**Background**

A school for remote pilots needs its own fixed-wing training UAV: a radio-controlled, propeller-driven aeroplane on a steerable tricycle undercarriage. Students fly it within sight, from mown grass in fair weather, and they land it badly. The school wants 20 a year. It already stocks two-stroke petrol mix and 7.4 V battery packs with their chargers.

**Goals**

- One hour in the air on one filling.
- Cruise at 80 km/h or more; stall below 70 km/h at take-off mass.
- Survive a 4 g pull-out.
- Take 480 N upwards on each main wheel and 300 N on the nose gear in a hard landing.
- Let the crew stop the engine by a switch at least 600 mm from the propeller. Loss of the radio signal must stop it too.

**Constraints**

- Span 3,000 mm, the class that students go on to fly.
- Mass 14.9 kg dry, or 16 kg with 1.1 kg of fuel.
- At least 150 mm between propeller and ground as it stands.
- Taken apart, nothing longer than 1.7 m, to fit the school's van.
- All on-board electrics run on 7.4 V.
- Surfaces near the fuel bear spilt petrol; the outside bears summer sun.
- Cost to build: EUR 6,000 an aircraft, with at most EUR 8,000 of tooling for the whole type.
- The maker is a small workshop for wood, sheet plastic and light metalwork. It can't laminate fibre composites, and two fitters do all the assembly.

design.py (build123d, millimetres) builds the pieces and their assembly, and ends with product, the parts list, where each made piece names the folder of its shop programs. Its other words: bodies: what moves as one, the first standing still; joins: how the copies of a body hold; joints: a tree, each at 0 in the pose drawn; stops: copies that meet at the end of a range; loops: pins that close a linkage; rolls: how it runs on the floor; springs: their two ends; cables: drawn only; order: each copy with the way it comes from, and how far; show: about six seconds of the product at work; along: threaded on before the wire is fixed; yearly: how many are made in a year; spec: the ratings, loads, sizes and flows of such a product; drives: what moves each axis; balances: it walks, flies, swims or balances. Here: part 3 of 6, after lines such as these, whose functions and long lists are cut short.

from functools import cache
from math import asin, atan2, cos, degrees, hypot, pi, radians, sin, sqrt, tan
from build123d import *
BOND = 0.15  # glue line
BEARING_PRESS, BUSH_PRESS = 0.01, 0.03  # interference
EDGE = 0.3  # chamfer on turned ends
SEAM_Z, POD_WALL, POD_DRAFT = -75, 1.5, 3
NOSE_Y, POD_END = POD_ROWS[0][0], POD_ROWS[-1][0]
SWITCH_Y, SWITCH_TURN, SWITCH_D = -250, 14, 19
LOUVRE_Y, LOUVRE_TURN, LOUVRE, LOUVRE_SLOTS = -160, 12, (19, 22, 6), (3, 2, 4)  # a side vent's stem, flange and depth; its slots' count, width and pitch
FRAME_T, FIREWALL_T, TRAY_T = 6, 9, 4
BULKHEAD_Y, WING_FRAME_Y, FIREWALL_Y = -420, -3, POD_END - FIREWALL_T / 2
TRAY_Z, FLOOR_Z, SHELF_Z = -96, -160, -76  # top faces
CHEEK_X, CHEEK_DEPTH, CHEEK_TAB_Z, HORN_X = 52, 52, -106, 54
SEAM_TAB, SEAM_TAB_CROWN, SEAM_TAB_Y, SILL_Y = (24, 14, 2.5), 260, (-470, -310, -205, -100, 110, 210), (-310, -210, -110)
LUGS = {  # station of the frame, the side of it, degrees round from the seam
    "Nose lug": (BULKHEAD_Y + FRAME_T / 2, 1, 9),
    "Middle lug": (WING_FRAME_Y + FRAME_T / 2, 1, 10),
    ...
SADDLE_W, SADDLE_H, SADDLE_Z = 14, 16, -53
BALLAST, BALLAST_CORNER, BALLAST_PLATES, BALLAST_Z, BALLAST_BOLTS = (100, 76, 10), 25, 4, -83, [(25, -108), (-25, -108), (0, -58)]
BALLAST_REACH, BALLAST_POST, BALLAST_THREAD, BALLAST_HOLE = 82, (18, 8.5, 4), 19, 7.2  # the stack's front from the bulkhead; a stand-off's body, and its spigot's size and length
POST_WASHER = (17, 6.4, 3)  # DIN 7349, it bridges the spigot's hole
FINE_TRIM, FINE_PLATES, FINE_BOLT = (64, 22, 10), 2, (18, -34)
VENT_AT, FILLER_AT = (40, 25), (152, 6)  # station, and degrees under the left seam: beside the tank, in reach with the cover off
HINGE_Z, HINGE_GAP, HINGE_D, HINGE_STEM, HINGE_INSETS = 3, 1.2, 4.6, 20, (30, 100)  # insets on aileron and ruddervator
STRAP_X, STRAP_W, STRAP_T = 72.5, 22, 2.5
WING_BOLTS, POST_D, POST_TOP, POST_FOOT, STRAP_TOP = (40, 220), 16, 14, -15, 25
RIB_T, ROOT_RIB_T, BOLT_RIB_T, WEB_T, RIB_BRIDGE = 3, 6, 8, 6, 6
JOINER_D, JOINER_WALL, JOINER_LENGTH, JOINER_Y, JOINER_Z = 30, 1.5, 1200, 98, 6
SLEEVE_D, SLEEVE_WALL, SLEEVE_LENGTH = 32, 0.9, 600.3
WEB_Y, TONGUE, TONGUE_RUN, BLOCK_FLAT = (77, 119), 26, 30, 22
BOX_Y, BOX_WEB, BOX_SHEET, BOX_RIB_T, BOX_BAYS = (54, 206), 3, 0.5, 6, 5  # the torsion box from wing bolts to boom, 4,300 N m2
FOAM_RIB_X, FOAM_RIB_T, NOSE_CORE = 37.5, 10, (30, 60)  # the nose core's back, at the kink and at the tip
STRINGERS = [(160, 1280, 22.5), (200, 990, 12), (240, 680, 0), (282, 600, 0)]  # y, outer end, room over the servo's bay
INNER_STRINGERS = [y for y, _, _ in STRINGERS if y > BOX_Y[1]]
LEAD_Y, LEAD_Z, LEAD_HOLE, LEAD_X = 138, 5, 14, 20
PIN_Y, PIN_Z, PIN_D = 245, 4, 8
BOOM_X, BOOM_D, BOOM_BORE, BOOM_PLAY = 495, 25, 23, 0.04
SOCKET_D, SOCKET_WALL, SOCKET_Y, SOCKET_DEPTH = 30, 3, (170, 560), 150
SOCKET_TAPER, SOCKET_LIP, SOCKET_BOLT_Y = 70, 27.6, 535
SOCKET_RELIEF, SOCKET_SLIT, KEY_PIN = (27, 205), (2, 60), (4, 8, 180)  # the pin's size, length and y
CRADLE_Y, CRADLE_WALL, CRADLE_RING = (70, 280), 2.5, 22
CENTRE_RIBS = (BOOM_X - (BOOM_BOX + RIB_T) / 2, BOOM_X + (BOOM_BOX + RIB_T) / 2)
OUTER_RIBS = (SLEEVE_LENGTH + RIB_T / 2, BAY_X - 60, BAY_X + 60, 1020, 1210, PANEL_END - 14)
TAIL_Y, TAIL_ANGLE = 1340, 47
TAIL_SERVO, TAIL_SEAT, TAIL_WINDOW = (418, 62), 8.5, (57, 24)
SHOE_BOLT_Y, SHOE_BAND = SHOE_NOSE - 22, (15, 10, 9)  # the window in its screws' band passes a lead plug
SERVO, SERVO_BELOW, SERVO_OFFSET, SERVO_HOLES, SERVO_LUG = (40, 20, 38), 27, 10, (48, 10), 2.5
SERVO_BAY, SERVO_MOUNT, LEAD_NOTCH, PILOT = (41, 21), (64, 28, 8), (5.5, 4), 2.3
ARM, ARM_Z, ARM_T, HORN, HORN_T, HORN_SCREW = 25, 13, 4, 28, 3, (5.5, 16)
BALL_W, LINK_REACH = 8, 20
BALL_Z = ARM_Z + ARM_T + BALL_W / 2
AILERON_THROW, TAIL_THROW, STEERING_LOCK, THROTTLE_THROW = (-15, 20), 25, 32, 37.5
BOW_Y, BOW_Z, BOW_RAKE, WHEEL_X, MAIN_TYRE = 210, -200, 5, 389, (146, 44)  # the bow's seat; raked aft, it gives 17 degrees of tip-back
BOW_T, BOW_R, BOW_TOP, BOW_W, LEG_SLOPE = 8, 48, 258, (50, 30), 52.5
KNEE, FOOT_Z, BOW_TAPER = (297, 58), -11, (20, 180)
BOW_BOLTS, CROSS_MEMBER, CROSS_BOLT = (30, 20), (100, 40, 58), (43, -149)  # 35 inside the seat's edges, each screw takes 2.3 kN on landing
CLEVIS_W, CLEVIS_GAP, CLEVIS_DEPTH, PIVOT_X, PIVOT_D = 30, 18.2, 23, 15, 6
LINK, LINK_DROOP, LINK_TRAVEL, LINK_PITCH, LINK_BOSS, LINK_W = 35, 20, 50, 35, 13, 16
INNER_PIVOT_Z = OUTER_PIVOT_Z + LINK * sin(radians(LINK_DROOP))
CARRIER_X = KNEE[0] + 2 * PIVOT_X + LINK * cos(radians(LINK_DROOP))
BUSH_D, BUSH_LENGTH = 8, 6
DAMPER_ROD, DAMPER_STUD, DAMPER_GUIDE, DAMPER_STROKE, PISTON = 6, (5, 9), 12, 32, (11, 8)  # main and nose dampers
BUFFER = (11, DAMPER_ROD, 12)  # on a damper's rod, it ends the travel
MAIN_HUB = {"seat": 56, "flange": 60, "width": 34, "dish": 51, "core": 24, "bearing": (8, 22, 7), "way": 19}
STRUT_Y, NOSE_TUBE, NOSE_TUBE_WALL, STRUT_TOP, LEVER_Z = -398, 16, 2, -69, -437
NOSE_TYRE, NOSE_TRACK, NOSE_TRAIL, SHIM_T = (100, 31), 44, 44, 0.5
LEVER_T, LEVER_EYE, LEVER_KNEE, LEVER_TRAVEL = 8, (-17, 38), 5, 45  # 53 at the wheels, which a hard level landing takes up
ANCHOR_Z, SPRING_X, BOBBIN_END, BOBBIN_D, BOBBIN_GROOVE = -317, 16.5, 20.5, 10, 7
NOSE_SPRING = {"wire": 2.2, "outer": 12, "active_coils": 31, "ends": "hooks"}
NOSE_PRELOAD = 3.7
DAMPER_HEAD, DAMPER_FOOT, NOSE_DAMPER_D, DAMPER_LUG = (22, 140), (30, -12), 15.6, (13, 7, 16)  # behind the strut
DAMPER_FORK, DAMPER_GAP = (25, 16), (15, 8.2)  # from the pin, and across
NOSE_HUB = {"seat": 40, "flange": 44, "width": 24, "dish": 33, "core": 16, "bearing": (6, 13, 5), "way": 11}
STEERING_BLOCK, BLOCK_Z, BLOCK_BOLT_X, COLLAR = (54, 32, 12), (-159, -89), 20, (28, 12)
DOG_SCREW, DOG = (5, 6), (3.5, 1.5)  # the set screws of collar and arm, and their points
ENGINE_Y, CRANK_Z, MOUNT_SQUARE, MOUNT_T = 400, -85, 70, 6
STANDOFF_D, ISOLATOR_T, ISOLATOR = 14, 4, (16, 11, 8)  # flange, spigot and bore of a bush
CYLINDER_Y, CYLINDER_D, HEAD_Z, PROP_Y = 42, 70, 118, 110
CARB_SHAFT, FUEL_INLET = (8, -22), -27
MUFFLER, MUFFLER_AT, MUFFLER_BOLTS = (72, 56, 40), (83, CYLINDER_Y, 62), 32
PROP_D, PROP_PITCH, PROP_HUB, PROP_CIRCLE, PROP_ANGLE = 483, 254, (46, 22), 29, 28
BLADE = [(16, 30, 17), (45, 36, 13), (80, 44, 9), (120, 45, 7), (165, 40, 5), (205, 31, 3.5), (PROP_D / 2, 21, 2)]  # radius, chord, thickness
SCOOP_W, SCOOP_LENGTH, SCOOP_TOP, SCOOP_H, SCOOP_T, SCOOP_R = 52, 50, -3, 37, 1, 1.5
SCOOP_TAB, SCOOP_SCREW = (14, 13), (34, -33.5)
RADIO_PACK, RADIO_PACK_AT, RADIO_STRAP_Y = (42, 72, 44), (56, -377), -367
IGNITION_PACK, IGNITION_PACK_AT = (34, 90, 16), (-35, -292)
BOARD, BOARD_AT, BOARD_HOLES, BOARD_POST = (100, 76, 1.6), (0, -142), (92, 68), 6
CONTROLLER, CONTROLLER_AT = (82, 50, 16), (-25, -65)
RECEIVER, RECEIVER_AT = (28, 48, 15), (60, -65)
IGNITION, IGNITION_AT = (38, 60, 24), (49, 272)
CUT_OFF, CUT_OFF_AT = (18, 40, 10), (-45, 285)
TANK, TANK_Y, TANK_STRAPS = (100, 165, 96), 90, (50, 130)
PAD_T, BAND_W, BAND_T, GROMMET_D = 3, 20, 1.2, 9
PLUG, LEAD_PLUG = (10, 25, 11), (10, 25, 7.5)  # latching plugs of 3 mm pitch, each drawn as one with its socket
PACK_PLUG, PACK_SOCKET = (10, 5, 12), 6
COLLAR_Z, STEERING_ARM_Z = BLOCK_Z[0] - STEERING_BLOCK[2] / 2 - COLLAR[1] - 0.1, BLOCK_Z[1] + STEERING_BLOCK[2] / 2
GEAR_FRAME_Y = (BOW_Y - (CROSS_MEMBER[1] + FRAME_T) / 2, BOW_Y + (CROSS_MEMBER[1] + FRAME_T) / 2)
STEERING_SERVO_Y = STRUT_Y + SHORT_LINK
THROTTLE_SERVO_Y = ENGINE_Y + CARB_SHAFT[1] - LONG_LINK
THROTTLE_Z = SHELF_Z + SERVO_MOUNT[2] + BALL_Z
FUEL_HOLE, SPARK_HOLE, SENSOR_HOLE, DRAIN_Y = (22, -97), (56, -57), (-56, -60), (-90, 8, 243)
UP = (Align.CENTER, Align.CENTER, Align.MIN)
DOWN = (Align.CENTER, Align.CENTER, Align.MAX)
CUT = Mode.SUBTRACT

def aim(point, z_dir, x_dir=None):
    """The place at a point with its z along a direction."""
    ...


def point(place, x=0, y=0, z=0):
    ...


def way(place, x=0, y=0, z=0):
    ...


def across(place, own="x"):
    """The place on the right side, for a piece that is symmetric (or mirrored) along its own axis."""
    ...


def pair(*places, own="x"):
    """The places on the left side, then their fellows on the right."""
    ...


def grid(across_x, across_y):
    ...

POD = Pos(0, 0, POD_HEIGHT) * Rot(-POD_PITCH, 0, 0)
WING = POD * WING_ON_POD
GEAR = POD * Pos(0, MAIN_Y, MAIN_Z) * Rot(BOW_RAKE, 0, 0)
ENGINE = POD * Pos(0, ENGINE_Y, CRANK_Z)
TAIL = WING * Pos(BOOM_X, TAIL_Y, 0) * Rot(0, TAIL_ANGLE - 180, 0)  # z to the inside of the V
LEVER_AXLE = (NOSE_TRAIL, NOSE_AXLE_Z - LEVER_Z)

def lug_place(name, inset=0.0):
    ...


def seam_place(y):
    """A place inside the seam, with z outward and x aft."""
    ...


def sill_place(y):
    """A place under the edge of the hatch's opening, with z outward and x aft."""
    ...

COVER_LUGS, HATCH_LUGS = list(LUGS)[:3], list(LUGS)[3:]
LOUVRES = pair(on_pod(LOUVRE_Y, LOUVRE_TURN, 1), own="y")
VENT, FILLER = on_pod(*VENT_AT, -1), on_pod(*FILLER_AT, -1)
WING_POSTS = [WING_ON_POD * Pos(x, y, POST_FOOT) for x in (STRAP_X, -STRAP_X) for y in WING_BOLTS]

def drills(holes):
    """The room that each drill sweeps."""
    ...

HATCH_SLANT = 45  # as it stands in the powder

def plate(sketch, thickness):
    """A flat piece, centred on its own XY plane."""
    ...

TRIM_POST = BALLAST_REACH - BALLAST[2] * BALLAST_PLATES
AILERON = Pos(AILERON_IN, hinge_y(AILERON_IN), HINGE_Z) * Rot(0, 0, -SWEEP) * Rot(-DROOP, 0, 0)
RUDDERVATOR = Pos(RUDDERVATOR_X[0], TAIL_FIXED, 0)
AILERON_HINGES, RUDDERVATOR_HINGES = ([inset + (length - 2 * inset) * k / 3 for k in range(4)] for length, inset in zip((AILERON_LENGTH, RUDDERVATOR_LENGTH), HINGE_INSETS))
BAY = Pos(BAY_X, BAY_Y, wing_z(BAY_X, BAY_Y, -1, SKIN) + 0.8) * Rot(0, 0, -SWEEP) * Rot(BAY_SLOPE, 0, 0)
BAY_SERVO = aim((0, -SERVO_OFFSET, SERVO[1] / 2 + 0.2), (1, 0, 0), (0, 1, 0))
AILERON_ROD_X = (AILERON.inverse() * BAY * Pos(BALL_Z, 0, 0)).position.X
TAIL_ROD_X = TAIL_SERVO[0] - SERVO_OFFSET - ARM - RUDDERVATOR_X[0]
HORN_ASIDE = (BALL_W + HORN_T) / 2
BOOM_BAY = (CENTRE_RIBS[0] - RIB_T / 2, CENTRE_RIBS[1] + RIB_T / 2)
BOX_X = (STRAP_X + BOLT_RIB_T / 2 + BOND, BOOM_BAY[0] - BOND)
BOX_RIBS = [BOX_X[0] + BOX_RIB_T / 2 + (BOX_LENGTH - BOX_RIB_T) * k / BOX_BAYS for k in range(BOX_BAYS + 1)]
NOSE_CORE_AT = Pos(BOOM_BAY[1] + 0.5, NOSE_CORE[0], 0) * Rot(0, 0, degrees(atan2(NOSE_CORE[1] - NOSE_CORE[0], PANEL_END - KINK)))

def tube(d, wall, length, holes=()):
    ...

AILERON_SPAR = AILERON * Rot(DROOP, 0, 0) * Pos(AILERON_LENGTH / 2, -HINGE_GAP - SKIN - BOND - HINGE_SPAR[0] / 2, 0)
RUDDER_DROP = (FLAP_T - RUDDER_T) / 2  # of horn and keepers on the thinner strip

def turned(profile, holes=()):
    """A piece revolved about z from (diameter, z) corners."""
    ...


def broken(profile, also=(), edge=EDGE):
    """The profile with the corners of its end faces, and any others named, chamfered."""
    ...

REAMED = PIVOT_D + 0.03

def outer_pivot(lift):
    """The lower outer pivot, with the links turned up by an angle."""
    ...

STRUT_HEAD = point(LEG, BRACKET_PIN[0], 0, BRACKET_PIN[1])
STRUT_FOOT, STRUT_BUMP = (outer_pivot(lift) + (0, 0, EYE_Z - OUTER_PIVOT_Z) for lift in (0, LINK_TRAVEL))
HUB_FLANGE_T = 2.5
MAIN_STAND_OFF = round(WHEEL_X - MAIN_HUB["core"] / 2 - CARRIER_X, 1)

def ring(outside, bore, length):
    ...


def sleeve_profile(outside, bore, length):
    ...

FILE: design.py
DAMPER_LINE = Vector(DAMPER_HEAD) - Vector(DAMPER_FOOT)
NOSE_STROKE = DAMPER_LINE.length - (Vector(DAMPER_HEAD) - Vector(DAMPER_FOOT).rotate(Axis.Z, LEVER_TRAVEL)).length
NOSE_ROD = BUFFER[2] + NOSE_STROKE
NOSE_BODY = DAMPER_LINE.length - 2 * DAMPER_FORK[0] - NOSE_ROD
LEVER_BOSS, LEVER_ARM, LEVER_END = 22, 12, 15


def lever_outline():
    """The wheels trail on its long arm, the springs pull on the upright one, and the damper stands on its heel."""
    knee = Vector(LEVER_EYE[0], LEVER_KNEE)
    arms = [(Vector(), LEVER_AXLE, LEVER_END), (DAMPER_FOOT, LEVER_AXLE, LEVER_END), (Vector(), DAMPER_FOOT, LEVER_END), (Vector(), knee, LEVER_END), (knee, LEVER_EYE, LEVER_ARM)]
    with BuildSketch() as outline:
        Circle(LEVER_BOSS / 2)
        for start, end, width in arms:
            SlotCenterPoint((Vector(start) + Vector(end)) / 2, end, width)
        Polygon((0, 0), LEVER_AXLE, DAMPER_FOOT, align=None)
        face = outline.face()
        fillet([v for v in outline.vertices() if sum(face.is_inside(Vector(v) + Vector(0.5, 0).rotate(Axis.Z, 15 * k + 7)) for k in range(24)) > 12], 4)
    return outline.sketch


LEVER_HOLES = [((0, 0), REAMED), (LEVER_AXLE, REAMED), (DAMPER_FOOT, PIVOT_D + 0.1), (LEVER_EYE, 5.3)]


def make_nose_lever():
    outline = lever_outline()
    with BuildSketch() as face:
        add(outline)
        for centre, d in LEVER_HOLES:
            with Locations(centre):
                Circle(d / 2, mode=CUT)
    return plate(face.sketch, LEVER_T)


GROOVE_W = 2.5


def bobbin_profile(length):
    """A spacer on a cross bolt, grooved for a spring's hook; z = 0 at its outer end."""
    a, b = (BOBBIN_END - SPRING_X + s * GROOVE_W / 2 for s in (-1, 1))
    return broken([(5.2, 0), (BOBBIN_D, 0), (BOBBIN_D, a), (BOBBIN_GROOVE, a), (BOBBIN_GROOVE, b), (BOBBIN_D, b), (BOBBIN_D, length), (5.2, length)])


UPPER_BOBBIN, LOWER_BOBBIN = BOBBIN_END - NOSE_TUBE / 2, BOBBIN_END - LEVER_T / 2
HOOK_HEAD, HOOK_FOOT = Vector(SPRING_X, STRUT_Y, ANCHOR_Z), Vector(SPRING_X, STRUT_Y + LEVER_EYE[0], LEVER_Z + LEVER_EYE[1])
NOSE_SPRING_LENGTH = round((HOOK_HEAD - HOOK_FOOT).length + BOBBIN_GROOVE, 1)  # inside the hooks, which go round the far side of each groove
NOSE_SPRING |= {"free_length": NOSE_SPRING_LENGTH - NOSE_PRELOAD, "fitted_length": NOSE_SPRING_LENGTH}


def make_upper_bobbin():
    return turned(bobbin_profile(UPPER_BOBBIN))


def make_lower_bobbin():
    return turned(bobbin_profile(LOWER_BOBBIN))


def make_nose_spring():
    return tube(NOSE_SPRING["outer"], NOSE_SPRING["wire"], NOSE_SPRING_LENGTH)


BLOCK_BACK = BULKHEAD_Y + FRAME_T / 2 - STRUT_Y
STEERING_BORE = NOSE_TUBE + 0.2
STEERING_BLOCK_HOLES = [(aim((s * BLOCK_BOLT_X, BLOCK_BACK, 0), (0, -1, 0)), 4.5, STEERING_BLOCK[1] + 2) for s in (1, -1)]


def steering_block_outline():
    with BuildSketch() as outline:
        with Locations((0, BLOCK_BACK)):
            RectangleRounded(*STEERING_BLOCK[:2], 2, align=(Align.CENTER, Align.MIN))
    return outline.sketch


def make_steering_block():
    outline = steering_block_outline()
    with BuildPart() as block:
        extrude(outline, STEERING_BLOCK[2] / 2, both=True)
        Cylinder(STEERING_BORE / 2, STEERING_BLOCK[2], mode=CUT)
        add(drills(STEERING_BLOCK_HOLES), mode=CUT)
    return block.part


COLLAR_BORE = NOSE_TUBE + 0.1
SET_SCREW_HOLES = [(aim((0, COLLAR[0] / 2, COLLAR[1] / 2), (0, 1, 0)), 5, COLLAR[0] / 2 - 4)]


def make_thrust_collar():
    return turned(sleeve_profile(COLLAR[0], COLLAR_BORE, COLLAR[1]), SET_SCREW_HOLES)


ARM_END = -BLOCK_BACK - ARM * sin(radians(STEERING_LOCK))  # radius


def steering_arm_outline():
    """At either lock one of its ends meets the bulkhead."""
    with BuildSketch() as outline:
        Circle(COLLAR[0] / 2)
        SlotCenterToCenter(2 * ARM, 2 * ARM_END)
        fillet([v for v in outline.vertices() if 5 < abs(v.X) < COLLAR[0] / 2 and abs(v.Y) > 1], 4)
    return outline.sketch


def make_steering_arm():
    outline = steering_arm_outline()
    with BuildPart() as arm:
        extrude(outline, COLLAR[1])
        Cylinder(COLLAR_BORE / 2, COLLAR[1], align=UP, mode=CUT)
        with Locations((ARM, 0)):
            Cylinder(3 / 2, COLLAR[1], align=UP, mode=CUT)
        add(drills(SET_SCREW_HOLES), mode=CUT)
    return arm.part


# ---------------------------------------------------------------- engine mount and scoop

STANDOFF_LENGTH, STANDOFF_DEPTH = ENGINE_Y - POD_END - ISOLATOR_T, 14


def standoff_profile():
    a, b, top = STANDOFF_DEPTH, STANDOFF_LENGTH - STANDOFF_DEPTH, STANDOFF_LENGTH
    return broken([(5, 0), (STANDOFF_D, 0), (STANDOFF_D, top), (5, top), (5, b), (4.2, b), (4.2, a), (5, a)])


def make_engine_standoff():
    return turned(standoff_profile())


SCOOP_BEND = SCOOP_R + SCOOP_T
SCOOP_RAKE = [(10, SCOOP_H), (20, 14), (SCOOP_LENGTH, 14)]  # a side wall's lower edge: y, depth


def make_air_scoop():
    """A hood that leads air off the wing's root onto the cylinder; z = 0 on its top, y = 0 on the firewall."""
    half, (tab_w, tab_h) = SCOOP_W / 2, SCOOP_TAB
    with BuildPart() as scoop:
        with BuildSketch(Plane.XZ.offset(-SCOOP_BEND)):
            RectangleRounded(SCOOP_W, 4 * SCOOP_H, SCOOP_BEND, align=(Align.CENTER, Align.MAX))
            with Locations((0, -SCOOP_T)):
                RectangleRounded(SCOOP_W - 2 * SCOOP_T, 6 * SCOOP_H, SCOOP_R, align=(Align.CENTER, Align.MAX), mode=CUT)
        extrude(amount=SCOOP_BEND - SCOOP_LENGTH)
        with BuildSketch(Plane.YZ):
            Polygon((0, -SCOOP_H), *((y, -depth) for y, depth in SCOOP_RAKE), (SCOOP_LENGTH, -5 * SCOOP_H), (0, -5 * SCOOP_H), align=None)
        extrude(amount=SCOOP_W, both=True, mode=CUT)
        for s in (1, -1):
            with BuildSketch(Plane.XY.offset(-SCOOP_H)):
                with Locations((s * (half + SCOOP_R), SCOOP_BEND)):
                    Circle(SCOOP_BEND)
                    Circle(SCOOP_R, mode=CUT)
                    Rectangle(10, 10, align=(Align.MAX if s > 0 else Align.MIN, Align.MAX), mode=Mode.INTERSECT)
                with Locations((s * (half + SCOOP_R), 0)):
                    Rectangle(tab_w - SCOOP_R, SCOOP_T, align=(Align.MIN if s > 0 else Align.MAX, Align.MIN))
            extrude(amount=tab_h)
        with Locations(*(aim((s * SCOOP_SCREW[0], 0, SCOOP_SCREW[1] - SCOOP_TOP), (0, 1, 0)) for s in (1, -1))):
            Cylinder(3.3 / 2, 6, mode=CUT)
    return scoop.part


def make_power_board():
    with BuildPart() as board:
        with BuildSketch():
            RectangleRounded(*BOARD[:2], 3)
            with GridLocations(*BOARD_HOLES, 2, 2):
                Circle(3.2 / 2, mode=CUT)
        extrude(amount=BOARD[2])
    return board.part


# ---------------------------------------------------------------- bought: standard parts

CAP_HEAD = {3: (5.5, 2.5), 4: (7, 3), 5: (8.5, 4), 6: (10, 5)}  # head, key
BUTTON_HEAD = {3: (5.7, 1.65, 2), 6: (10.5, 3.3, 4)}  # head, height, key
HEXAGON_HEAD = {6: 4}
LOCK_NUT = {3: (5.5, 2.4, 4), 4: (7, 3.2, 5), 5: (8, 4.7, 6.2), 6: (10, 5.2, 7)}  # across flats, hexagon, height
SHOULDER = {6: (10, 4.5, 3, 5, 9.5), 8: (13, 5.5, 4, 6, 11)}  # head, height, key, thread, its length
WASHER = {3: (7, 3.2, 0.5), 4: (9, 4.3, 0.8), 6: (12, 6.4, 1.6)}
WIDE_WASHER = {5: (15, 5.3, 1.2), 6: (18, 6.4, 1.6)}
FITTING_SEAL = (10, 6, 0.8)  # squeezed from 1
SHOULDER_PLAY = 0.02


def socketed(profile, top, key):
    body = turned(profile)
    with BuildPart() as screw:
        add(body)
        with BuildSketch(Plane.XY.offset(top)):
            RegularPolygon(key / 2, 6, major_radius=False)
        extrude(amount=-0.6 * key, mode=CUT)
    return screw.part


def shank(d, length):
    return [(0, -length), (0.8 * d, -length), (d, 0.1 * d - length), (d, 0)]


@cache
def make_cap_screw(d, length):
    head, key = CAP_HEAD[d]
    return socketed([*shank(d, length), (head, 0), (head, 0.9 * d), (head - 0.2 * d, d), (0, d)], d, key)


@cache
def make_button_screw(d, length):
    head, height, key = BUTTON_HEAD[d]
    return socketed([*shank(d, length), (head, 0), (head, 0.15 * height), (0.9 * head, 0.4 * height), (0.42 * head, height), (0, height)], height, key)


def make_hexagon_bolt(d, length):
    body = turned([*shank(d, length), (0, 0)])
    with BuildPart() as bolt:
        add(body)
        with BuildSketch():
            RegularPolygon(LOCK_NUT[d][0] / 2, 6, major_radius=False)
        extrude(amount=HEXAGON_HEAD[d])
    return bolt.part


def make_dog_screw():
    (d, length), (dog, reach) = DOG_SCREW, DOG
    return socketed([(0, -length), (dog - EDGE, -length), (dog, EDGE / 2 - length), (dog, reach - length), (d, reach - length), (d, 0), (0, 0)], 0, d / 2)


@cache
def make_shoulder_screw(d, length):
    head, height, key, thread, threaded = SHOULDER[d]
    ground = d - SHOULDER_PLAY
    return socketed([(0, -length - threaded), (thread, -length - threaded), (thread, -length), (ground, -length), (ground, 0), (head, 0), (head, height), (0, height)], height, key)


@cache
def make_tapping_screw(d, length):
    head = 1.9 * d
    return turned([(0, -length), (0.2 * d, -length), (d, 0.8 * d - length), (d, 0), (head, 0), (head, 0.48 * d), (0.65 * head, 0.83 * d), (0, 0.83 * d)])


@cache
def make_lock_nut(d):
    flats, hexagon, height = LOCK_NUT[d]
    with BuildPart() as nut:
        with BuildSketch():
            RegularPolygon(flats / 2, 6, major_radius=False)
        extrude(amount=hexagon)
        Cylinder(0.45 * flats, height, align=UP)
        Cylinder(d / 2, height, align=UP, mode=CUT)
    return nut.part


@cache
def make_nut(d):
    flats, height, _ = LOCK_NUT[d]
    with BuildPart() as nut:
        with BuildSketch():
            RegularPolygon(flats / 2, 6, major_radius=False)
            Circle(d / 2, mode=CUT)
        extrude(amount=height)
    return nut.part


@cache
def make_insert(d, hole, length):
    """Drawn at the size of its hole, into whose wall the knurl melts"""
    return turned([(d, 0), (hole, 0), (hole, -length), (d, -length)])


def make_dowel(d, length):
    return turned([(0, 0), (0.8 * d, 0), (d, 0.1 * d), (d, length - 0.1 * d), (0.8 * d, length), (0, length)])


def make_pushrod(length):
    return turned([*shank(3, length), (0, 0)])


def race(bearing):
    bore, outside, _ = bearing
    return bore + 0.32 * (outside - bore)


def make_inner_ring(bearing):
    return ring(race(bearing), bearing[0], bearing[2])


def make_outer_ring(bearing):
    return ring(bearing[1], race(bearing) + 0.4, bearing[2])


def make_flanged_bush(shaft, outside, flange):
    bore, seat = shaft + 0.04, outside + BUSH_PRESS
    return turned([(bore, 1), (flange, 1), (flange, 0), (seat, 0), (seat, 1 - BUSH_LENGTH), (bore, 1 - BUSH_LENGTH)])


def make_isolator():
    """Drawn as its sleeve lets the screw squeeze it, by 15%."""
    (flange, spigot, bore), depth = ISOLATOR, FIREWALL_T / 2 - 0.1
    return turned([(bore, ISOLATOR_T), (flange, ISOLATOR_T), (flange, 0), (spigot, 0), (spigot, -depth), (bore, -depth)])


def make_grommet():
    return turned([(5.8, 1.5), (13, 1.5), (13, 0), (GROMMET_D - 0.1, 0), (GROMMET_D - 0.1, -FIREWALL_T), (5.8, -FIREWALL_T)])


# ---------------------------------------------------------------- bought: units


def make_damper_body(d, length):
    """z = 0 on the face that the rod leaves; its seals and valves are left out"""
    (stud, threaded), bore, floor = DAMPER_STUD, DAMPER_ROD + 0.05, DAMPER_GUIDE + PISTON[1] + DAMPER_STROKE
    chamber = [(0, floor), (PISTON[0] + 0.1, floor), (PISTON[0] + 0.1, DAMPER_GUIDE), (bore, DAMPER_GUIDE)]
    return turned(broken([(bore, 0), (d, 0), (d, length), (stud, length), (stud, length + threaded), (0, length + threaded), *chamber], [(d, length)]))


def make_damper_rod(exposed):
    """Right out, with its piston on the rebound stop; z = 0 on the shoulder over its stud."""
    (stud, threaded), (piston, high), top = DAMPER_STUD, PISTON, exposed + DAMPER_GUIDE
    return turned([*shank(stud, threaded), (DAMPER_ROD, 0), (DAMPER_ROD, top), (piston, top), (piston, top + high), (0, top + high)])


def tyre(sizes, seat, radius, shoulder):
    """The carcass, with a rebate for the hub's flange."""
    half, rim = sizes[1] / 2, seat["width"] / 2
    with BuildPart() as carcass:
        with BuildSketch(Plane.XZ) as section:
            bead = [(seat["flange"] / 2 + 0.1, -rim), (seat["flange"] / 2 + 0.1, HUB_FLANGE_T - rim), (seat["seat"] / 2, HUB_FLANGE_T - rim), (seat["seat"] / 2, rim)]
            wall = (radius + seat["seat"] / 2) / 2 - 5
            Polygon(*bead, (wall, half), (radius, half), (radius, -half), (wall, -half), align=None)
            fillet(section.vertices().group_by(Axis.X)[-1], shoulder)
        revolve(axis=Axis.Z)
    return carcass.part


def make_main_tyre():
    radius, tread, pitches = MAIN_TYRE[0] / 2, 3, 24
    carcass = tyre(MAIN_TYRE, MAIN_HUB, radius - tread, 10)
    with BuildPart() as lug:
        with BuildSketch():
            Polygon((7.6, 0), (0, 7.2), (-7.6, 0), (0, -7.2), align=None)
        extrude(amount=-2 * tread)
    rows = [(0, 0, 0, 0), (8.8, 0.5, 0.1, 0), (-8.8, 0.5, 0.1, 0), (18, 0, 2.6, 28), (-18, 0, 2.6, -28)]  # across, phase, drop, lean
    with BuildPart() as whole:
        add(carcass)
        add([Rot(0, 0, 360 * (k + phase) / pitches) * aim((radius - drop, 0, z), (cos(radians(lean)), 0, sin(radians(lean))), (0, 1, 0)) * lug.part for z, phase, drop, lean in rows for k in range(pitches)])
        Cylinder(radius, MAIN_TYRE[1] + 1, mode=Mode.INTERSECT)
    return whole.part


def make_nose_tyre():
    radius = NOSE_TYRE[0] / 2
    carcass = tyre(NOSE_TYRE, NOSE_HUB, radius, 13)
    with BuildPart() as whole:
        add(carcass)
        with BuildSketch(Plane.XZ):
            with Locations(*((radius - drop, s * z) for s in (1, -1) for z, drop in ((2, 0), (6, 0.5), (10, 2.4)))):
                Rectangle(2.4, 1)
        revolve(axis=Axis.Z, mode=CUT)
    return whole.part


SERVO_TOP = SERVO[2] - SERVO_BELOW


def make_servo_case():
    with BuildPart() as case:
        with BuildSketch(Plane.XY.offset(-SERVO_BELOW)):
            with Locations((SERVO_OFFSET, 0)):
                RectangleRounded(*SERVO[:2], 1.5)
        extrude(amount=SERVO[2])
        with BuildSketch():
            with Locations((SERVO_OFFSET, 0)):
                RectangleRounded(SERVO_HOLES[0] + 7, SERVO[1] - 2, 2)
                with GridLocations(*SERVO_HOLES, 2, 2):
                    Circle(3.2 / 2, mode=CUT)
        extrude(amount=SERVO_LUG)
        Cylinder(7, SERVO_TOP + 1.5, align=UP)
        with Locations((0, 0, 3)):
            Cylinder(6.1 / 2, 20, align=UP, mode=CUT)
    return case.part


SPLINE_TOP = ARM_Z + ARM_T - 1.5


def make_servo_output():
    return turned([(0, 3.1), (6, 3.1), (6, SPLINE_TOP), (3, SPLINE_TOP), (3, 8), (0, 8)])


def make_servo_arm():
    with BuildPart() as arm:
        with BuildSketch(Plane.XY.offset(ARM_Z)):
            Circle(5.5)
            with Locations((ARM / 2, 0)):
                SlotCenterToCenter(ARM, 7)
            with Locations((ARM, 0)):
                Circle(3 / 2, mode=CUT)
            Circle(3.2 / 2, mode=CUT)
        extrude(amount=ARM_T)
        Cylinder(6 / 2, SPLINE_TOP, align=UP, mode=CUT)  # the 25-tooth spline is drawn plain
    return arm.part


def make_link_ball():
    with BuildPart() as ball:
        Sphere(3.5)
        Cylinder(2.2, BALL_W)
        Cylinder(3.05 / 2, BALL_W, mode=CUT)
    return ball.part


def make_link_socket():
    with BuildPart() as socket:
        Cylinder(5, 3.6)
        with Locations(aim((4, 0, 0), (1, 0, 0))):
            Cone(1.7, 2.7, 4, align=UP)
        with Locations(aim((8, 0, 0), (1, 0, 0))):
            Cylinder(2.7, LINK_REACH - 8, align=UP)
        with Locations(aim((9, 0, 0), (1, 0, 0))):
            Cylinder(3 / 2, LINK_REACH, align=UP, mode=CUT)
        Sphere(3.55, mode=CUT)
    return socket.part


AFT = Rot(-90, 0, 0)  # z aft
DECK_Z, CRANK_NOSE, CRANK_D = 34, 96, 15
PROP_BOLTS = [(PROP_CIRCLE / 2 * cos(radians(a)), PROP_CIRCLE / 2 * sin(radians(a))) for a in (45, 135, 225, 315)]


def make_crankcase():
    with BuildPart() as case:
        with BuildSketch(Plane.XZ):
            for angle in (45, -45):
                SlotCenterToCenter(MOUNT_SQUARE * sqrt(2), 15, rotation=angle)
            with GridLocations(MOUNT_SQUARE, MOUNT_SQUARE, 2, 2):
                Circle(5.3 / 2, mode=CUT)
        extrude(amount=-MOUNT_T)
        with Locations(AFT):
            Cylinder(29, CYLINDER_Y + 24, align=UP)
        with Locations(Pos(0, CYLINDER_Y + 24, 0) * AFT):
            Cone(24, 17, CRANK_NOSE - CYLINDER_Y - 24, align=UP)
        with Locations((0, CYLINDER_Y, 0)):
            Box(50, 46, DECK_Z, align=UP)
        with Locations(Pos(0, CYLINDER_Y, 0) * AFT):
            Cylinder(CRANK_D / 2 + 0.05, 80, align=UP, mode=CUT)
    return case.part


EXHAUST_X = MUFFLER_AT[0] - MUFFLER[0] / 2 - 10
MUFFLER_SPOTS = [(MUFFLER_AT[1] + s * MUFFLER_BOLTS / 2, MUFFLER_AT[2]) for s in (1, -1)]

def make_cylinder():
    """Round fins on the barrel, upright ones on the head; origin on its axis at the crankshaft."""
    head = HEAD_Z - 20
    with BuildPart() as cylinder:
        with Locations((0, 0, DECK_Z)):
            Box(50, 46, 6, align=UP)
            Cylinder(23, head - DECK_Z, align=UP)
        with Locations(*((0, 0, z) for z in range(DECK_Z + 14, head, 6))):
            Cylinder(CYLINDER_D / 2, 2.4, align=UP)
        with BuildSketch(Plane.XZ):
            for x in range(-28, 29, 8):
                with Locations((x, head - 2)):
                    Rectangle(2.6, 22 - x * x / 70, align=(Align.CENTER, Align.MIN))
        extrude(amount=CYLINDER_D / 2, both=True)
        Cylinder(CYLINDER_D / 2, 2 * HEAD_Z, align=UP, mode=Mode.INTERSECT)
        with Locations((0, 0, head)):
            Cylinder(11, 30, align=UP, mode=CUT)
        with Locations((EXHAUST_X, 0, MUFFLER_AT[2])):
            Box(24, MUFFLER_BOLTS + 12, 18, align=(Align.MAX, Align.CENTER, Align.CENTER))
        with Locations(*(aim((EXHAUST_X, y - CYLINDER_Y, z), (1, 0, 0)) for y, z in MUFFLER_SPOTS)):
            Cylinder(5 / 2, 14, align=DOWN, mode=CUT)
    return cylinder.part


PLUG_TOP = HEAD_Z + 17


def make_spark_plug():
    """With its screened cap, which points to the left."""
    with BuildPart() as plug:
        with Locations((0, 0, HEAD_Z - 20)):
            Cylinder(8, 12, align=UP)
            Cylinder(6.5, PLUG_TOP - HEAD_Z + 20, align=UP)
        with Locations(aim((0, 0, PLUG_TOP - 7), (1, 0, 0))):
            Cylinder(5, 24, align=UP)
    return plug.part


def make_crankshaft():
    """With the drive hub and its 10 mm pilot; z aft from the mounting face."""
    hub, holes = PROP_HUB[0] - 4, [(Pos(x, y, PROP_Y), 5, 11) for x, y in PROP_BOLTS]
    with BuildPart() as shaft:
        add(turned([(0, CYLINDER_Y + 0.1), (CRANK_D, CYLINDER_Y + 0.1), (CRANK_D, CRANK_NOSE + 0.5), (hub, CRANK_NOSE + 0.5), (hub, PROP_Y), (10, PROP_Y), (10, PROP_Y + PROP_HUB[1] + 3), (0, PROP_Y + PROP_HUB[1] + 3)]))
        add(drills(holes), mode=CUT)
    return shaft.part


LEVER_TOP = THROTTLE_Z - BALL_W / 2 - CRANK_Z


def make_carburettor():
    with BuildPart() as carburettor:
        Box(34, 34, 34, align=(Align.CENTER, Align.MAX, Align.CENTER))
        with Locations(Pos(0, -43, 0) * AFT):
            Cone(15, 11, 9, align=UP)
            Cone(13, 8, 9, align=UP, mode=CUT)
        with Locations((*CARB_SHAFT, 0)):
            Cylinder(5, LEVER_TOP - ARM_T - 0.3, align=UP)
            Cylinder(5.1 / 2, 40, align=UP, mode=CUT)
        with Locations(Pos(FUEL_HOLE[0], FUEL_INLET, FUEL_HOLE[1] - CRANK_Z) * AFT):
            Cylinder(2, 7, align=UP)
            with Locations((-1, 0, 7)):
                Box(11, 9, 10, align=UP)
    return carburettor.part


def make_throttle_lever():
    with BuildPart() as lever:
        with BuildSketch(Plane.XY.offset(LEVER_TOP)):
            with Locations((ARM / 2, 0)):
                SlotCenterToCenter(ARM, 8)
            with Locations((ARM, 0)):
                Circle(3 / 2, mode=CUT)
        extrude(amount=-ARM_T)
        with Locations((0, 0, LEVER_TOP)):
            Cylinder(5 / 2, LEVER_TOP - 0.1, align=DOWN)
    return lever.part


def make_muffler():
    with BuildPart() as muffler:
        with Locations(MUFFLER_AT):
            Box(MUFFLER[0], MUFFLER[1] - 6, MUFFLER[2] - 6)
            with GridLocations(0, 12.5, 1, 5):
                Box(MUFFLER[0], 5, MUFFLER[2])
            with Locations(*((0, 0, z) for z in (-10, 0, 10))):
                Box(MUFFLER[0], MUFFLER[1], 4)
        with Locations((EXHAUST_X, *MUFFLER_AT[1:])):
            Box(12, MUFFLER_BOLTS + 12, 18, align=(Align.MIN, Align.CENTER, Align.CENTER))
        with Locations(aim(Vector(MUFFLER_AT) + (20, 4, -10), (0, 0.4, -1))):
            Cylinder(9, 55, align=UP)
            Cylinder(8, 55, align=UP, mode=CUT)
        with Locations(*(aim((EXHAUST_X, y, z), (1, 0, 0)) for y, z in MUFFLER_SPOTS)):
            Cylinder(5.5 / 2, 100, align=UP, mode=CUT)
        with Locations(*(aim((EXHAUST_X + 10, y, z), (1, 0, 0)) for y, z in MUFFLER_SPOTS)):
            Cylinder(10 / 2, 100, align=UP, mode=CUT)
    return muffler.part


def make_propeller():
    """Two blades of constant pitch in their outer half, held flatter toward the hub, which push the air toward +z when turned about +z."""
    sections = []
    for radius, chord, thickness in BLADE:
        angle = min(degrees(atan2(PROP_PITCH, 2 * pi * radius)), degrees(asin((PROP_HUB[1] - 0.7 * thickness - 2) / chord)))
        outline = [Vector(chord * 0.5 * cos(a), thickness * 0.5 * sin(a) * (1 + 0.3 * cos(a))) for a in (pi * k / 6 for k in range(12))]
        plane = Plane((radius, 0, PROP_HUB[1] / 2), (0, cos(radians(angle)), -sin(radians(angle))), (1, 0, 0))
        sections.append(plane * Wire([Edge.make_spline(outline, periodic=True)]))
    blade = Solid.make_loft(sections)
    with BuildPart() as propeller:
        Cylinder(PROP_HUB[0] / 2, PROP_HUB[1], align=UP)
        add([blade, Rot(0, 0, 180) * blade])
        Cylinder(10.05 / 2, 60, mode=CUT)
        with Locations(*PROP_BOLTS):
            Cylinder(5.2 / 2, 60, mode=CUT)
    return propeller.part


PROP_WASHER_T = 4


def make_propeller_washer():
    return tube(PROP_HUB[0] - 4, (PROP_HUB[0] - 4 - 10.1) / 2, PROP_WASHER_T, [(Pos(x, y, PROP_WASHER_T), 5.3, 6) for x, y in PROP_BOLTS])


def case(sizes, radius=2):
    """A bought unit's housing, standing on z = 0."""
    with BuildPart() as unit:
        Box(*sizes, align=UP)
        fillet(unit.edges().filter_by(Axis.Y), radius)
    return unit.part


RADIO_SOCKET = aim((0, RADIO_PACK[1] / 2, RADIO_PACK[2] / 2), (0, 1, 0), (1, 0, 0))
IGNITION_SOCKET = aim((-IGNITION_PACK[0] / 2, 30, IGNITION_PACK[2] / 2), (-1, 0, 0), (0, 1, 0))


def make_pack(sizes, socket):
    body = case(sizes)
    with BuildPart() as pack:
        add(body)
        with Locations(socket):
            Box(*PACK_PLUG[:2], PACK_SOCKET, align=DOWN, mode=CUT)
    return pack.part


def make_pack_plug():
    with BuildPart() as plug:
        Box(*PACK_PLUG, align=UP)
        Box(*PACK_PLUG[:2], PACK_SOCKET, align=DOWN)
    return plug.part


def make_lead_plug():
    """Plug and socket, mated; the two leads carry it."""
    with BuildPart() as plug:
        Box(*LEAD_PLUG)
    return plug.part


def make_pad(sizes):
    with BuildPart() as pad:
        Box(sizes[0] - 4, sizes[1] - 4, PAD_T, align=UP)
    return pad.part


NIPPLE, ELBOW_Y, ELBOW_H = 10, FILLER_AT[0] - TANK_Y, 6
FEED_NIPPLE = Pos(FUEL_HOLE[0], TANK[1] / 2, FUEL_HOLE[1] - FLOOR_Z) * AFT
ELBOWS = [aim((x, ELBOW_Y, TANK[2] + ELBOW_H), along) for x, along in ((13, (0, -1, 0)), (24, (1, 0, 0)))]  # vent and fill, on its top


def make_fuel_tank():
    with BuildPart() as tank:
        Box(*TANK, align=UP)
        fillet(tank.edges(), 12)
        with Locations(*(point(elbow) + (0, 0, 3) for elbow in ELBOWS)):
            Cylinder(3.5, ELBOW_H + 3, align=DOWN)
        with Locations(FEED_NIPPLE, *ELBOWS):
            Cylinder(2, NIPPLE, align=UP)
    return tank.part


def make_band(sizes, radius=2):
    """A hook-and-loop strap round a unit and the tray under it."""
    width, _, height = sizes
    with BuildPart() as band:
        with BuildSketch(Plane.XZ):
            for grow, mode in ((BAND_T, Mode.ADD), (0, CUT)):
                with Locations((0, height + grow)):
                    RectangleRounded(width + 2 * grow, height / 2, radius + grow, align=(Align.CENTER, Align.MAX), mode=mode)
                with Locations((0, -TRAY_T - grow)):
                    Rectangle(width + 2 * grow, height + TRAY_T - radius, align=(Align.CENTER, Align.MIN), mode=mode)
        extrude(amount=BAND_W / 2, both=True)
    return band.part


def make_panel_switch():
    return turned([(0, 2), (SWITCH_D - 3, 2), (SWITCH_D + 3, 1.2), (SWITCH_D + 3, 0), (SWITCH_D, 0), (SWITCH_D, -12), (15, -12), (15, -22), (0, -22)])


def make_switch_nut():
    with BuildPart() as nut:
        with BuildSketch():
            RegularPolygon(11, 6, major_radius=False)
            Circle(SWITCH_D / 2, mode=CUT)
        extrude(amount=-3)
    return nut.part


def make_side_vent():
    """It airs the bay of the batteries and the radio."""
    (stem, flange, depth), (count, width, pitch) = LOUVRE, LOUVRE_SLOTS
    cup = turned([(0, 1.5), (stem, 1.5), (flange, 0.8), (flange, 0), (stem, 0), (stem, -depth), (stem - 2, -depth), (stem - 2, 0), (0, 0)])
    with BuildPart() as vent:
        add(cup)
        with BuildSketch():
            with GridLocations(pitch, 0, count, 1):
                SlotOverall(stem - 6, width, rotation=90)
        extrude(amount=2, mode=CUT)
    return vent.part


VENT_THREAD, VENT_BARB = 9, 18


def make_hull_fitting():
    return turned([(2.5, 1.5), (8, 1.5), (10, 0.8), (10, 0), (6, 0), (6, -VENT_THREAD), (4, -VENT_THREAD), (4, -VENT_BARB), (2.5, -VENT_BARB)])


def make_strut_plug():
    stem = NOSE_TUBE - 2 * NOSE_TUBE_WALL + 0.1
    return turned([(0, 2), (NOSE_TUBE - 2, 2), (NOSE_TUBE, 1), (NOSE_TUBE, 0), (stem, 0), (stem, -8), (stem - 2, -10), (0, -10)])


def make_board_post():
    with BuildPart() as post:
        with BuildSketch():
            RegularPolygon(5.5 / 2, 6, major_radius=False)
            Circle(3.2 / 2, mode=CUT)
        extrude(amount=BOARD_POST)
    return post.part


def make_hinge_fork():
    radius = HINGE_D / 2
    with BuildPart() as fork:
        with BuildSketch():
            Circle(radius)
            Rectangle(HINGE_D, HINGE_STEM, align=(Align.CENTER, Align.MAX))
            split(bisect_by=Plane.YZ)
        revolve(axis=Axis.Y)
        Box(1.7, HINGE_D + 0.4, 2 * HINGE_D, mode=CUT)
        Cylinder(0.6, 3, rotation=(0, 90, 0))
    return fork.part


def make_hinge_tongue():
    with BuildPart() as tongue:
        with BuildSketch(Plane.YZ):
            Circle(HINGE_D / 2 - 0.2)
            Rectangle(4, 3, align=(Align.MIN, Align.CENTER))
            Circle(0.65, mode=CUT)
        extrude(amount=0.75, both=True)
        with Locations(Pos(0, 3.6, 0) * AFT):
            Cylinder(HINGE_D / 2, HINGE_STEM - 3.6, align=UP)
    return tongue.part


# ---------------------------------------------------------------- where each copy stands

FACING_FRONT, FACING_LEFT, FLIP = Plane.XZ.location, Plane.YZ.location, Rot(180, 0, 0)


def turning(*places):
    """Left and right places of a round piece."""
    return pair(*places, own="y")


def flat(*places):
    """Left and right places of a piece that is the same on both faces."""
    return pair(*places, own="z")


def shifted(places, z):
    return [place * Pos(0, 0, z) for place in places]


def under_side(places, z):
    """Where a nut or washer stands on the far side of a grip."""
    return [place * Pos(0, 0, -z) * FLIP for place in places]


def frame_at(y):
    return [POD * Pos(0, y, 0) * FACING_FRONT]


def tray_at(top):
    return [POD * Pos(0, 0, top - TRAY_T / 2)]


def lug_places(names, inset):
    return [place for name in names for place in pair(POD * lug_place(name, inset), own="y")]


def rib_at(*stations):
    return flat(*(WING * Pos(x, 0, 0) * FACING_LEFT for x in stations))


def web_at(y):
    return flat(WING * Pos(0, y, 0) * FACING_FRONT)


def tail_at(*stations):
    return flat(*(TAIL * Pos(x, 0, 0) * FACING_LEFT for x in stations))


# Six linkages: left and right aileron, left and right ruddervator, steering, throttle
LINKAGES = ["left aileron", "right aileron", "left ruddervator", "right ruddervator", "steering", "throttle"]
LEFT_SERVOS = [WING * BAY * BAY_SERVO, TAIL * aim((TAIL_SERVO[0] - SERVO_OFFSET, TAIL_SERVO[1], -TAIL_SEAT), (0, 0, -1), (1, 0, 0))]
POD_SERVOS = [
    POD * Pos(0, STEERING_SERVO_Y, TRAY_Z + SERVO_MOUNT[2]) * Rot(0, 0, 90),
    POD * Pos(CARB_SHAFT[0], THROTTLE_SERVO_Y, SHELF_Z + SERVO_MOUNT[2]) * Rot(0, 0, -90),
]
SERVOS = [*turning(LEFT_SERVOS[0]), *turning(LEFT_SERVOS[1]), *POD_SERVOS]
ARMS = [*turning(LEFT_SERVOS[0] * Rot(0, 0, -90)), *turning(LEFT_SERVOS[1] * Rot(0, 0, 180)), *(servo * Rot(0, 0, -90) for servo in POD_SERVOS)]
STEERING_ARM = POD * Pos(0, STRUT_Y, STEERING_ARM_Z)
THROTTLE_LEVER = ENGINE * Pos(*CARB_SHAFT, 0) * Rot(0, 0, 180)
HORNS = [*pair(WING * AILERON * Pos(AILERON_ROD_X - HORN_ASIDE, 0, 0) * Rot(0, 180, 0)), *pair(TAIL * RUDDERVATOR * Pos(TAIL_ROD_X + HORN_ASIDE, 0, RUDDER_DROP) * Rot(0, 180, 0))]
NEAR_BALLS = [arm * Pos(ARM, 0, BALL_Z) for arm in ARMS]
FAR_BALLS = [
    *turning(WING * AILERON * aim((AILERON_ROD_X, 0, -HORN), (1, 0, 0))),
    *turning(TAIL * RUDDERVATOR * aim((TAIL_ROD_X, 0, RUDDER_DROP - HORN), (-1, 0, 0))),
    STEERING_ARM * Pos(ARM, 0, COLLAR[1] + BALL_W / 2),
    THROTTLE_LEVER * Pos(ARM, 0, LEVER_TOP + BALL_W / 2),
]
RODS = [("Long pushrod", 1), ("Long pushrod", 2), ("Short pushrod", 1), ("Short pushrod", 2), ("Short pushrod", 3), ("Long pushrod", 3)]
ROD_LENGTHS = {"Long pushrod": 60, "Short pushrod": 40}


def link_socket(ball, other):
    along = (point(other) - point(ball)).normalized()
    return aim(point(ball), way(ball, z=1) - along * along.dot(way(ball, z=1)), along)


def pushrods(name):
    ends = [(point(a), point(b)) for a, b, (rod, _) in zip(NEAR_BALLS, FAR_BALLS, RODS) if rod == name]
    return [aim((a + b) / 2, b - a) * Pos(0, 0, ROD_LENGTHS[name] / 2) for a, b in ends]


LINK_SOCKETS = [*map(link_socket, NEAR_BALLS, FAR_BALLS), *map(link_socket, FAR_BALLS, NEAR_BALLS)]
HINGES = [
    *pair(*(WING * AILERON * Pos(x, 0, 0) for x in AILERON_HINGES)),
    *pair(*(TAIL * RUDDERVATOR * Pos(x, 0, 0) for x in RUDDERVATOR_HINGES)),
]
KEEPERS = [place * Pos(0, 0, -RUDDER_DROP * (k >= 8)) for k, place in enumerate(HINGES) if k % 4 in (0, 3)]
WING_SEATS = turning(*(WING * Pos(STRAP_X, y, STRAP_TOP) for y in WING_BOLTS))
BOOM = aim(point(WING, BOOM_X), way(WING, y=1), way(TAIL, z=-1))  # x along its screws
BOLTED_SOCKET = SOCKET_LIP + (SOCKET_D - SOCKET_LIP) * (SOCKET_Y[1] - SOCKET_BOLT_Y + 4) / SOCKET_TAPER
SOCKET_BOLTS = turning(*(BOOM * aim((s * BOLTED_SOCKET / 2, 0, SOCKET_BOLT_Y), (s, 0, 0)) for s in (1, -1)))
SHOE_SCREWS = turning(*(BOOM * aim((s * (BOOM_D - BOOM_PLAY) / 2, 0, TAIL_Y + SHOE_BOLT_Y), (s, 0, 0)) for s in (1, -1)))

# Main gear; the pivots run: inner lower, inner upper, strut head, outer lower, outer upper, strut foot
INNER_PIVOT = Vector(KNEE[0] + PIVOT_X, 0, INNER_PIVOT_Z)
PIVOTS = [INNER_PIVOT, INNER_PIVOT + (0, 0, LINK_PITCH), STRUT_HEAD, outer_pivot(0), outer_pivot(0) + (0, 0, LINK_PITCH), STRUT_FOOT]
PIVOT_SCREWS = turning(*(GEAR * Pos(p) * FACING_FRONT * Pos(0, 0, CLEVIS_W / 2) for p in PIVOTS))
LINKS = [GEAR * Pos(p) * FACING_FRONT * Rot(0, 0, -LINK_DROOP) for p in PIVOTS[:2]]
STRUT = GEAR * aim(STRUT_FOOT, STRUT_HEAD - STRUT_FOOT, (0, 1, 0))
BOW_SEATS = [GEAR * Pos(x, y, BOW_TOP - BOW_T) * FLIP for x, y in grid(*BOW_BOLTS)]
MAIN_WHEELS = turning(GEAR * aim((CARRIER_X + MAIN_STAND_OFF + MAIN_HUB["core"] / 2, 0, 0), (1, 0, 0), (0, 1, 0)))

# Nose gear
NOSE = POD * Pos(0, STRUT_Y, LEVER_Z)
NOSE_LEVER = NOSE * FACING_LEFT
NOSE_WHEELS = turning(NOSE_LEVER * Pos(*LEVER_AXLE, NOSE_TRACK / 2))
NOSE_STACK = NOSE_TRACK + NOSE_HUB["core"] + 2 * SHIM_T
NOSE_AXLE_HEAD = [NOSE_LEVER * Pos(*LEVER_AXLE, NOSE_STACK / 2)]
LEVER_FACES = [NOSE_LEVER, NOSE_LEVER * FLIP]
NOSE_DAMPER = NOSE_LEVER * aim(DAMPER_FOOT, DAMPER_LINE, (0, 0, 1))
DAMPER_FORKS = [NOSE_LEVER * aim(pin, (0, 0, 1), DAMPER_LINE * s) for pin, s in ((DAMPER_HEAD, -1), (DAMPER_FOOT, 1))]
CROSS_BOLTS = [POD * aim((BOBBIN_END, p.Y, p.Z), (1, 0, 0)) for p in (HOOK_HEAD, HOOK_FOOT)]
STEERING_BOLTS = [POD * aim((s * BLOCK_BOLT_X, STRUT_Y + BLOCK_BACK + STEERING_BLOCK[1], z), (0, 1, 0)) for z in BLOCK_Z for s in (1, -1)]
COLLAR_AT = POD * Pos(0, STRUT_Y, COLLAR_Z) * Rot(0, 0, -90)

TRIM_SEATS = [POD * aim((x, BULKHEAD_Y - FRAME_T / 2, z), (0, -1, 0)) for x, z in BALLAST_BOLTS]
FINE_SEATS = [POD * aim((s * FINE_BOLT[0], BULKHEAD_Y - FRAME_T / 2, FINE_BOLT[1]), (0, -1, 0), (1, 0, 0)) for s in (1, -1)]
FINE_FOOT = FRAME_T + WIDE_WASHER[6][2] + LOCK_NUT[6][1]  # the plates stand on the nuts that fix the bolts
FINE_GRIP = FINE_FOOT + FINE_TRIM[2] * FINE_PLATES
FITTINGS = shifted([POD * VENT, POD * FILLER], FITTING_SEAL[2])
CROSS_SEATS = [POD * aim((x, BOW_Y + y, CROSS_BOLT[1]), (0, y, 0)) for y in (-CROSS_MEMBER[1] / 2 - FRAME_T, CROSS_MEMBER[1] / 2 + FRAME_T) for x in (CROSS_BOLT[0], -CROSS_BOLT[0])]
MOUNT = [ENGINE * Pos(x, 0, z) * AFT for x, z in grid(MOUNT_SQUARE, MOUNT_SQUARE)]
FIREWALL_SEATS = under_side(MOUNT, ENGINE_Y - POD_END + FIREWALL_T + ISOLATOR_T)
SHAFT = ENGINE * AFT * Rot(0, 0, PROP_ANGLE - 90)
BOARD_FEET = [POD * Pos(BOARD_AT[0] + x, BOARD_AT[1] + y, TRAY_Z) for x, y in grid(*BOARD_HOLES)]
PACKS = pair(POD * Pos(*RADIO_PACK_AT, TRAY_Z))
IGNITION_PACK_ON = POD * Pos(*IGNITION_PACK_AT, TRAY_Z)
PADDED = {"Controller": (CONTROLLER, CONTROLLER_AT, TRAY_Z), "Receiver": (RECEIVER, RECEIVER_AT, TRAY_Z), "Ignition box": (IGNITION, IGNITION_AT, SHELF_Z), "Ignition cut-off": (CUT_OFF, CUT_OFF_AT, SHELF_Z)}
WING_PLUG = Vector(STRAP_X - 4 - (SADDLE_W + PLUG[0]) / 2, LEAD_Y - 50, SADDLE_Z)


def bearing_seats(wheels, sizes):
    core, wide = sizes["core"] / 2, sizes["bearing"][2]
    return [wheel * Pos(0, 0, z) for wheel in wheels for z in (-core, core - wide)]


PLACES = {
    # pod
    "Pod hull": [POD],
    "Pod cover": [POD],
    "Hatch": [POD * Rot(-HATCH_SLANT, 0, 0)],
    "Side vent": [POD * place for place in LOUVRES],
    "Nose bulkhead": frame_at(BULKHEAD_Y),
    "Wing frame": frame_at(WING_FRAME_Y),
    "Gear frame": frame_at(GEAR_FRAME_Y[0]),
    "Rear frame": frame_at(GEAR_FRAME_Y[1]),
    "Firewall": frame_at(FIREWALL_Y),
    "Equipment tray": tray_at(TRAY_Z),
    "Tank floor": tray_at(FLOOR_Z),
    "Engine shelf": tray_at(SHELF_Z),
    "Engine cheek": flat(POD * Pos(CHEEK_X, 0, 0) * FACING_LEFT),
    "Seam tab": turning(*(POD * seam_place(y) for y in SEAM_TAB_Y), *(POD * sill_place(y) for y in SILL_Y)),
    "Left wing saddle": [POD],
    "Right wing saddle": [POD],
    "Saddle insert": [POD * post for post in WING_POSTS],
    **{name: lug_places([name], POD_WALL + BOND) for name in LUGS},
    "Lug insert": lug_places(LUGS, POD_WALL + BOND),
    "Lug washer": lug_places(LUGS, 0),
    "Cover screw": lug_places(COVER_LUGS, -WASHER[3][2]),
    "Hatch screw": lug_places(HATCH_LUGS, -WASHER[3][2]),
    "Trim standoff": TRIM_SEATS,
    "Trim weight": [frame_at(BULKHEAD_Y - FRAME_T / 2 - TRIM_POST - BALLAST[2] * (k + 0.5))[0] for k in range(BALLAST_PLATES)],
    "Trim bolt": shifted(TRIM_SEATS, BALLAST_REACH + WASHER[6][2]),
    "Bulkhead washer": [*under_side(FINE_SEATS, FRAME_T), *FINE_SEATS],
    "Standoff washer": under_side(TRIM_SEATS, FRAME_T),
    "Standoff screw": under_side(TRIM_SEATS, FRAME_T + POST_WASHER[2]),
    "Fine trim weight": [frame_at(BULKHEAD_Y - FRAME_T / 2 + FINE_FOOT + FINE_TRIM[2] * (k + 0.5))[0] for k in range(FINE_PLATES)],
    "Fine trim bolt": shifted(FINE_SEATS, WIDE_WASHER[6][2]),
    "Fine trim nut": under_side(FINE_SEATS, FRAME_T + WIDE_WASHER[6][2]),
    "Trim washer": [*shifted(TRIM_SEATS, BALLAST_REACH), *under_side(FINE_SEATS, FINE_GRIP)],
    "Trim nut": under_side(FINE_SEATS, FINE_GRIP + WASHER[6][2]),
    # wing
    "Left upper wing skin": [WING],
    "Left lower wing skin": [WING],
    "Right upper wing skin": [WING],
    "Right lower wing skin": [WING],
    "Root rib": rib_at(ROOT_RIB_T / 2),
    "Foam rib": rib_at(FOAM_RIB_X),
    "Bolt rib": rib_at(STRAP_X),
    "Centre rib": rib_at(*CENTRE_RIBS),
    **{f"Outer rib {k + 1}": rib_at(x) for k, x in enumerate(OUTER_RIBS)},
    "Front spar web": web_at(WEB_Y[0]),
    "Rear spar web": web_at(WEB_Y[1]),
    **{f"Stringer {k + 1}": web_at(y) for k, (y, _, _) in enumerate(STRINGERS)},
    "Box end rib": rib_at(BOX_RIBS[0], BOX_RIBS[-1]),
    "Box foam rib": rib_at(*BOX_RIBS[1:-1]),
    "Front box web": web_at(BOX_Y[0]),
    "Rear box web": web_at(BOX_Y[1]),
    "Upper box sheet": rib_at(sum(BOX_X) / 2),
    "Lower box sheet": rib_at(sum(BOX_X) / 2),
    **{f"Inner stringer {k + 1}": web_at(y) for k, y in enumerate(INNER_STRINGERS)},
    "Inner nose core": [WING * Pos(x, NOSE_CORE[0], 0) for x in (BOX_X[0], -BOX_X[1])],
    "Left nose core": [WING * NOSE_CORE_AT],
    "Right nose core": [across(WING * NOSE_CORE_AT)],
    "Sleeve block": flat(WING * Pos((BOOM_BAY[1] + SLEEVE_LENGTH) / 2, JOINER_Y, JOINER_Z) * FACING_LEFT),
    "Joiner sleeve": turning(WING * aim((0, JOINER_Y, JOINER_Z), (1, 0, 0))),
    "Wing joiner": [WING * aim((-JOINER_LENGTH / 2, JOINER_Y, JOINER_Z), (1, 0, 0))],
    "Alignment pin": [WING * aim((-20, PIN_Y, PIN_Z), (1, 0, 0))],
    "Boom cradle": rib_at(BOOM_X),
    "Boom socket": turning(BOOM * Pos(0, 0, SOCKET_Y[0])),
    "Key pin": turning(WING * Pos(BOOM_X, KEY_PIN[2], SOCKET_D / 2 - CRADLE_WALL)),
    "Aileron spar": pair(WING * AILERON_SPAR),
    "Left wing tip": [WING],
    "Right wing tip": [WING],
    "Left servo frame": [WING],
    "Right servo frame": [WING],
    "Left servo cover": [WING * BAY],
    "Right servo cover": [across(WING * BAY)],
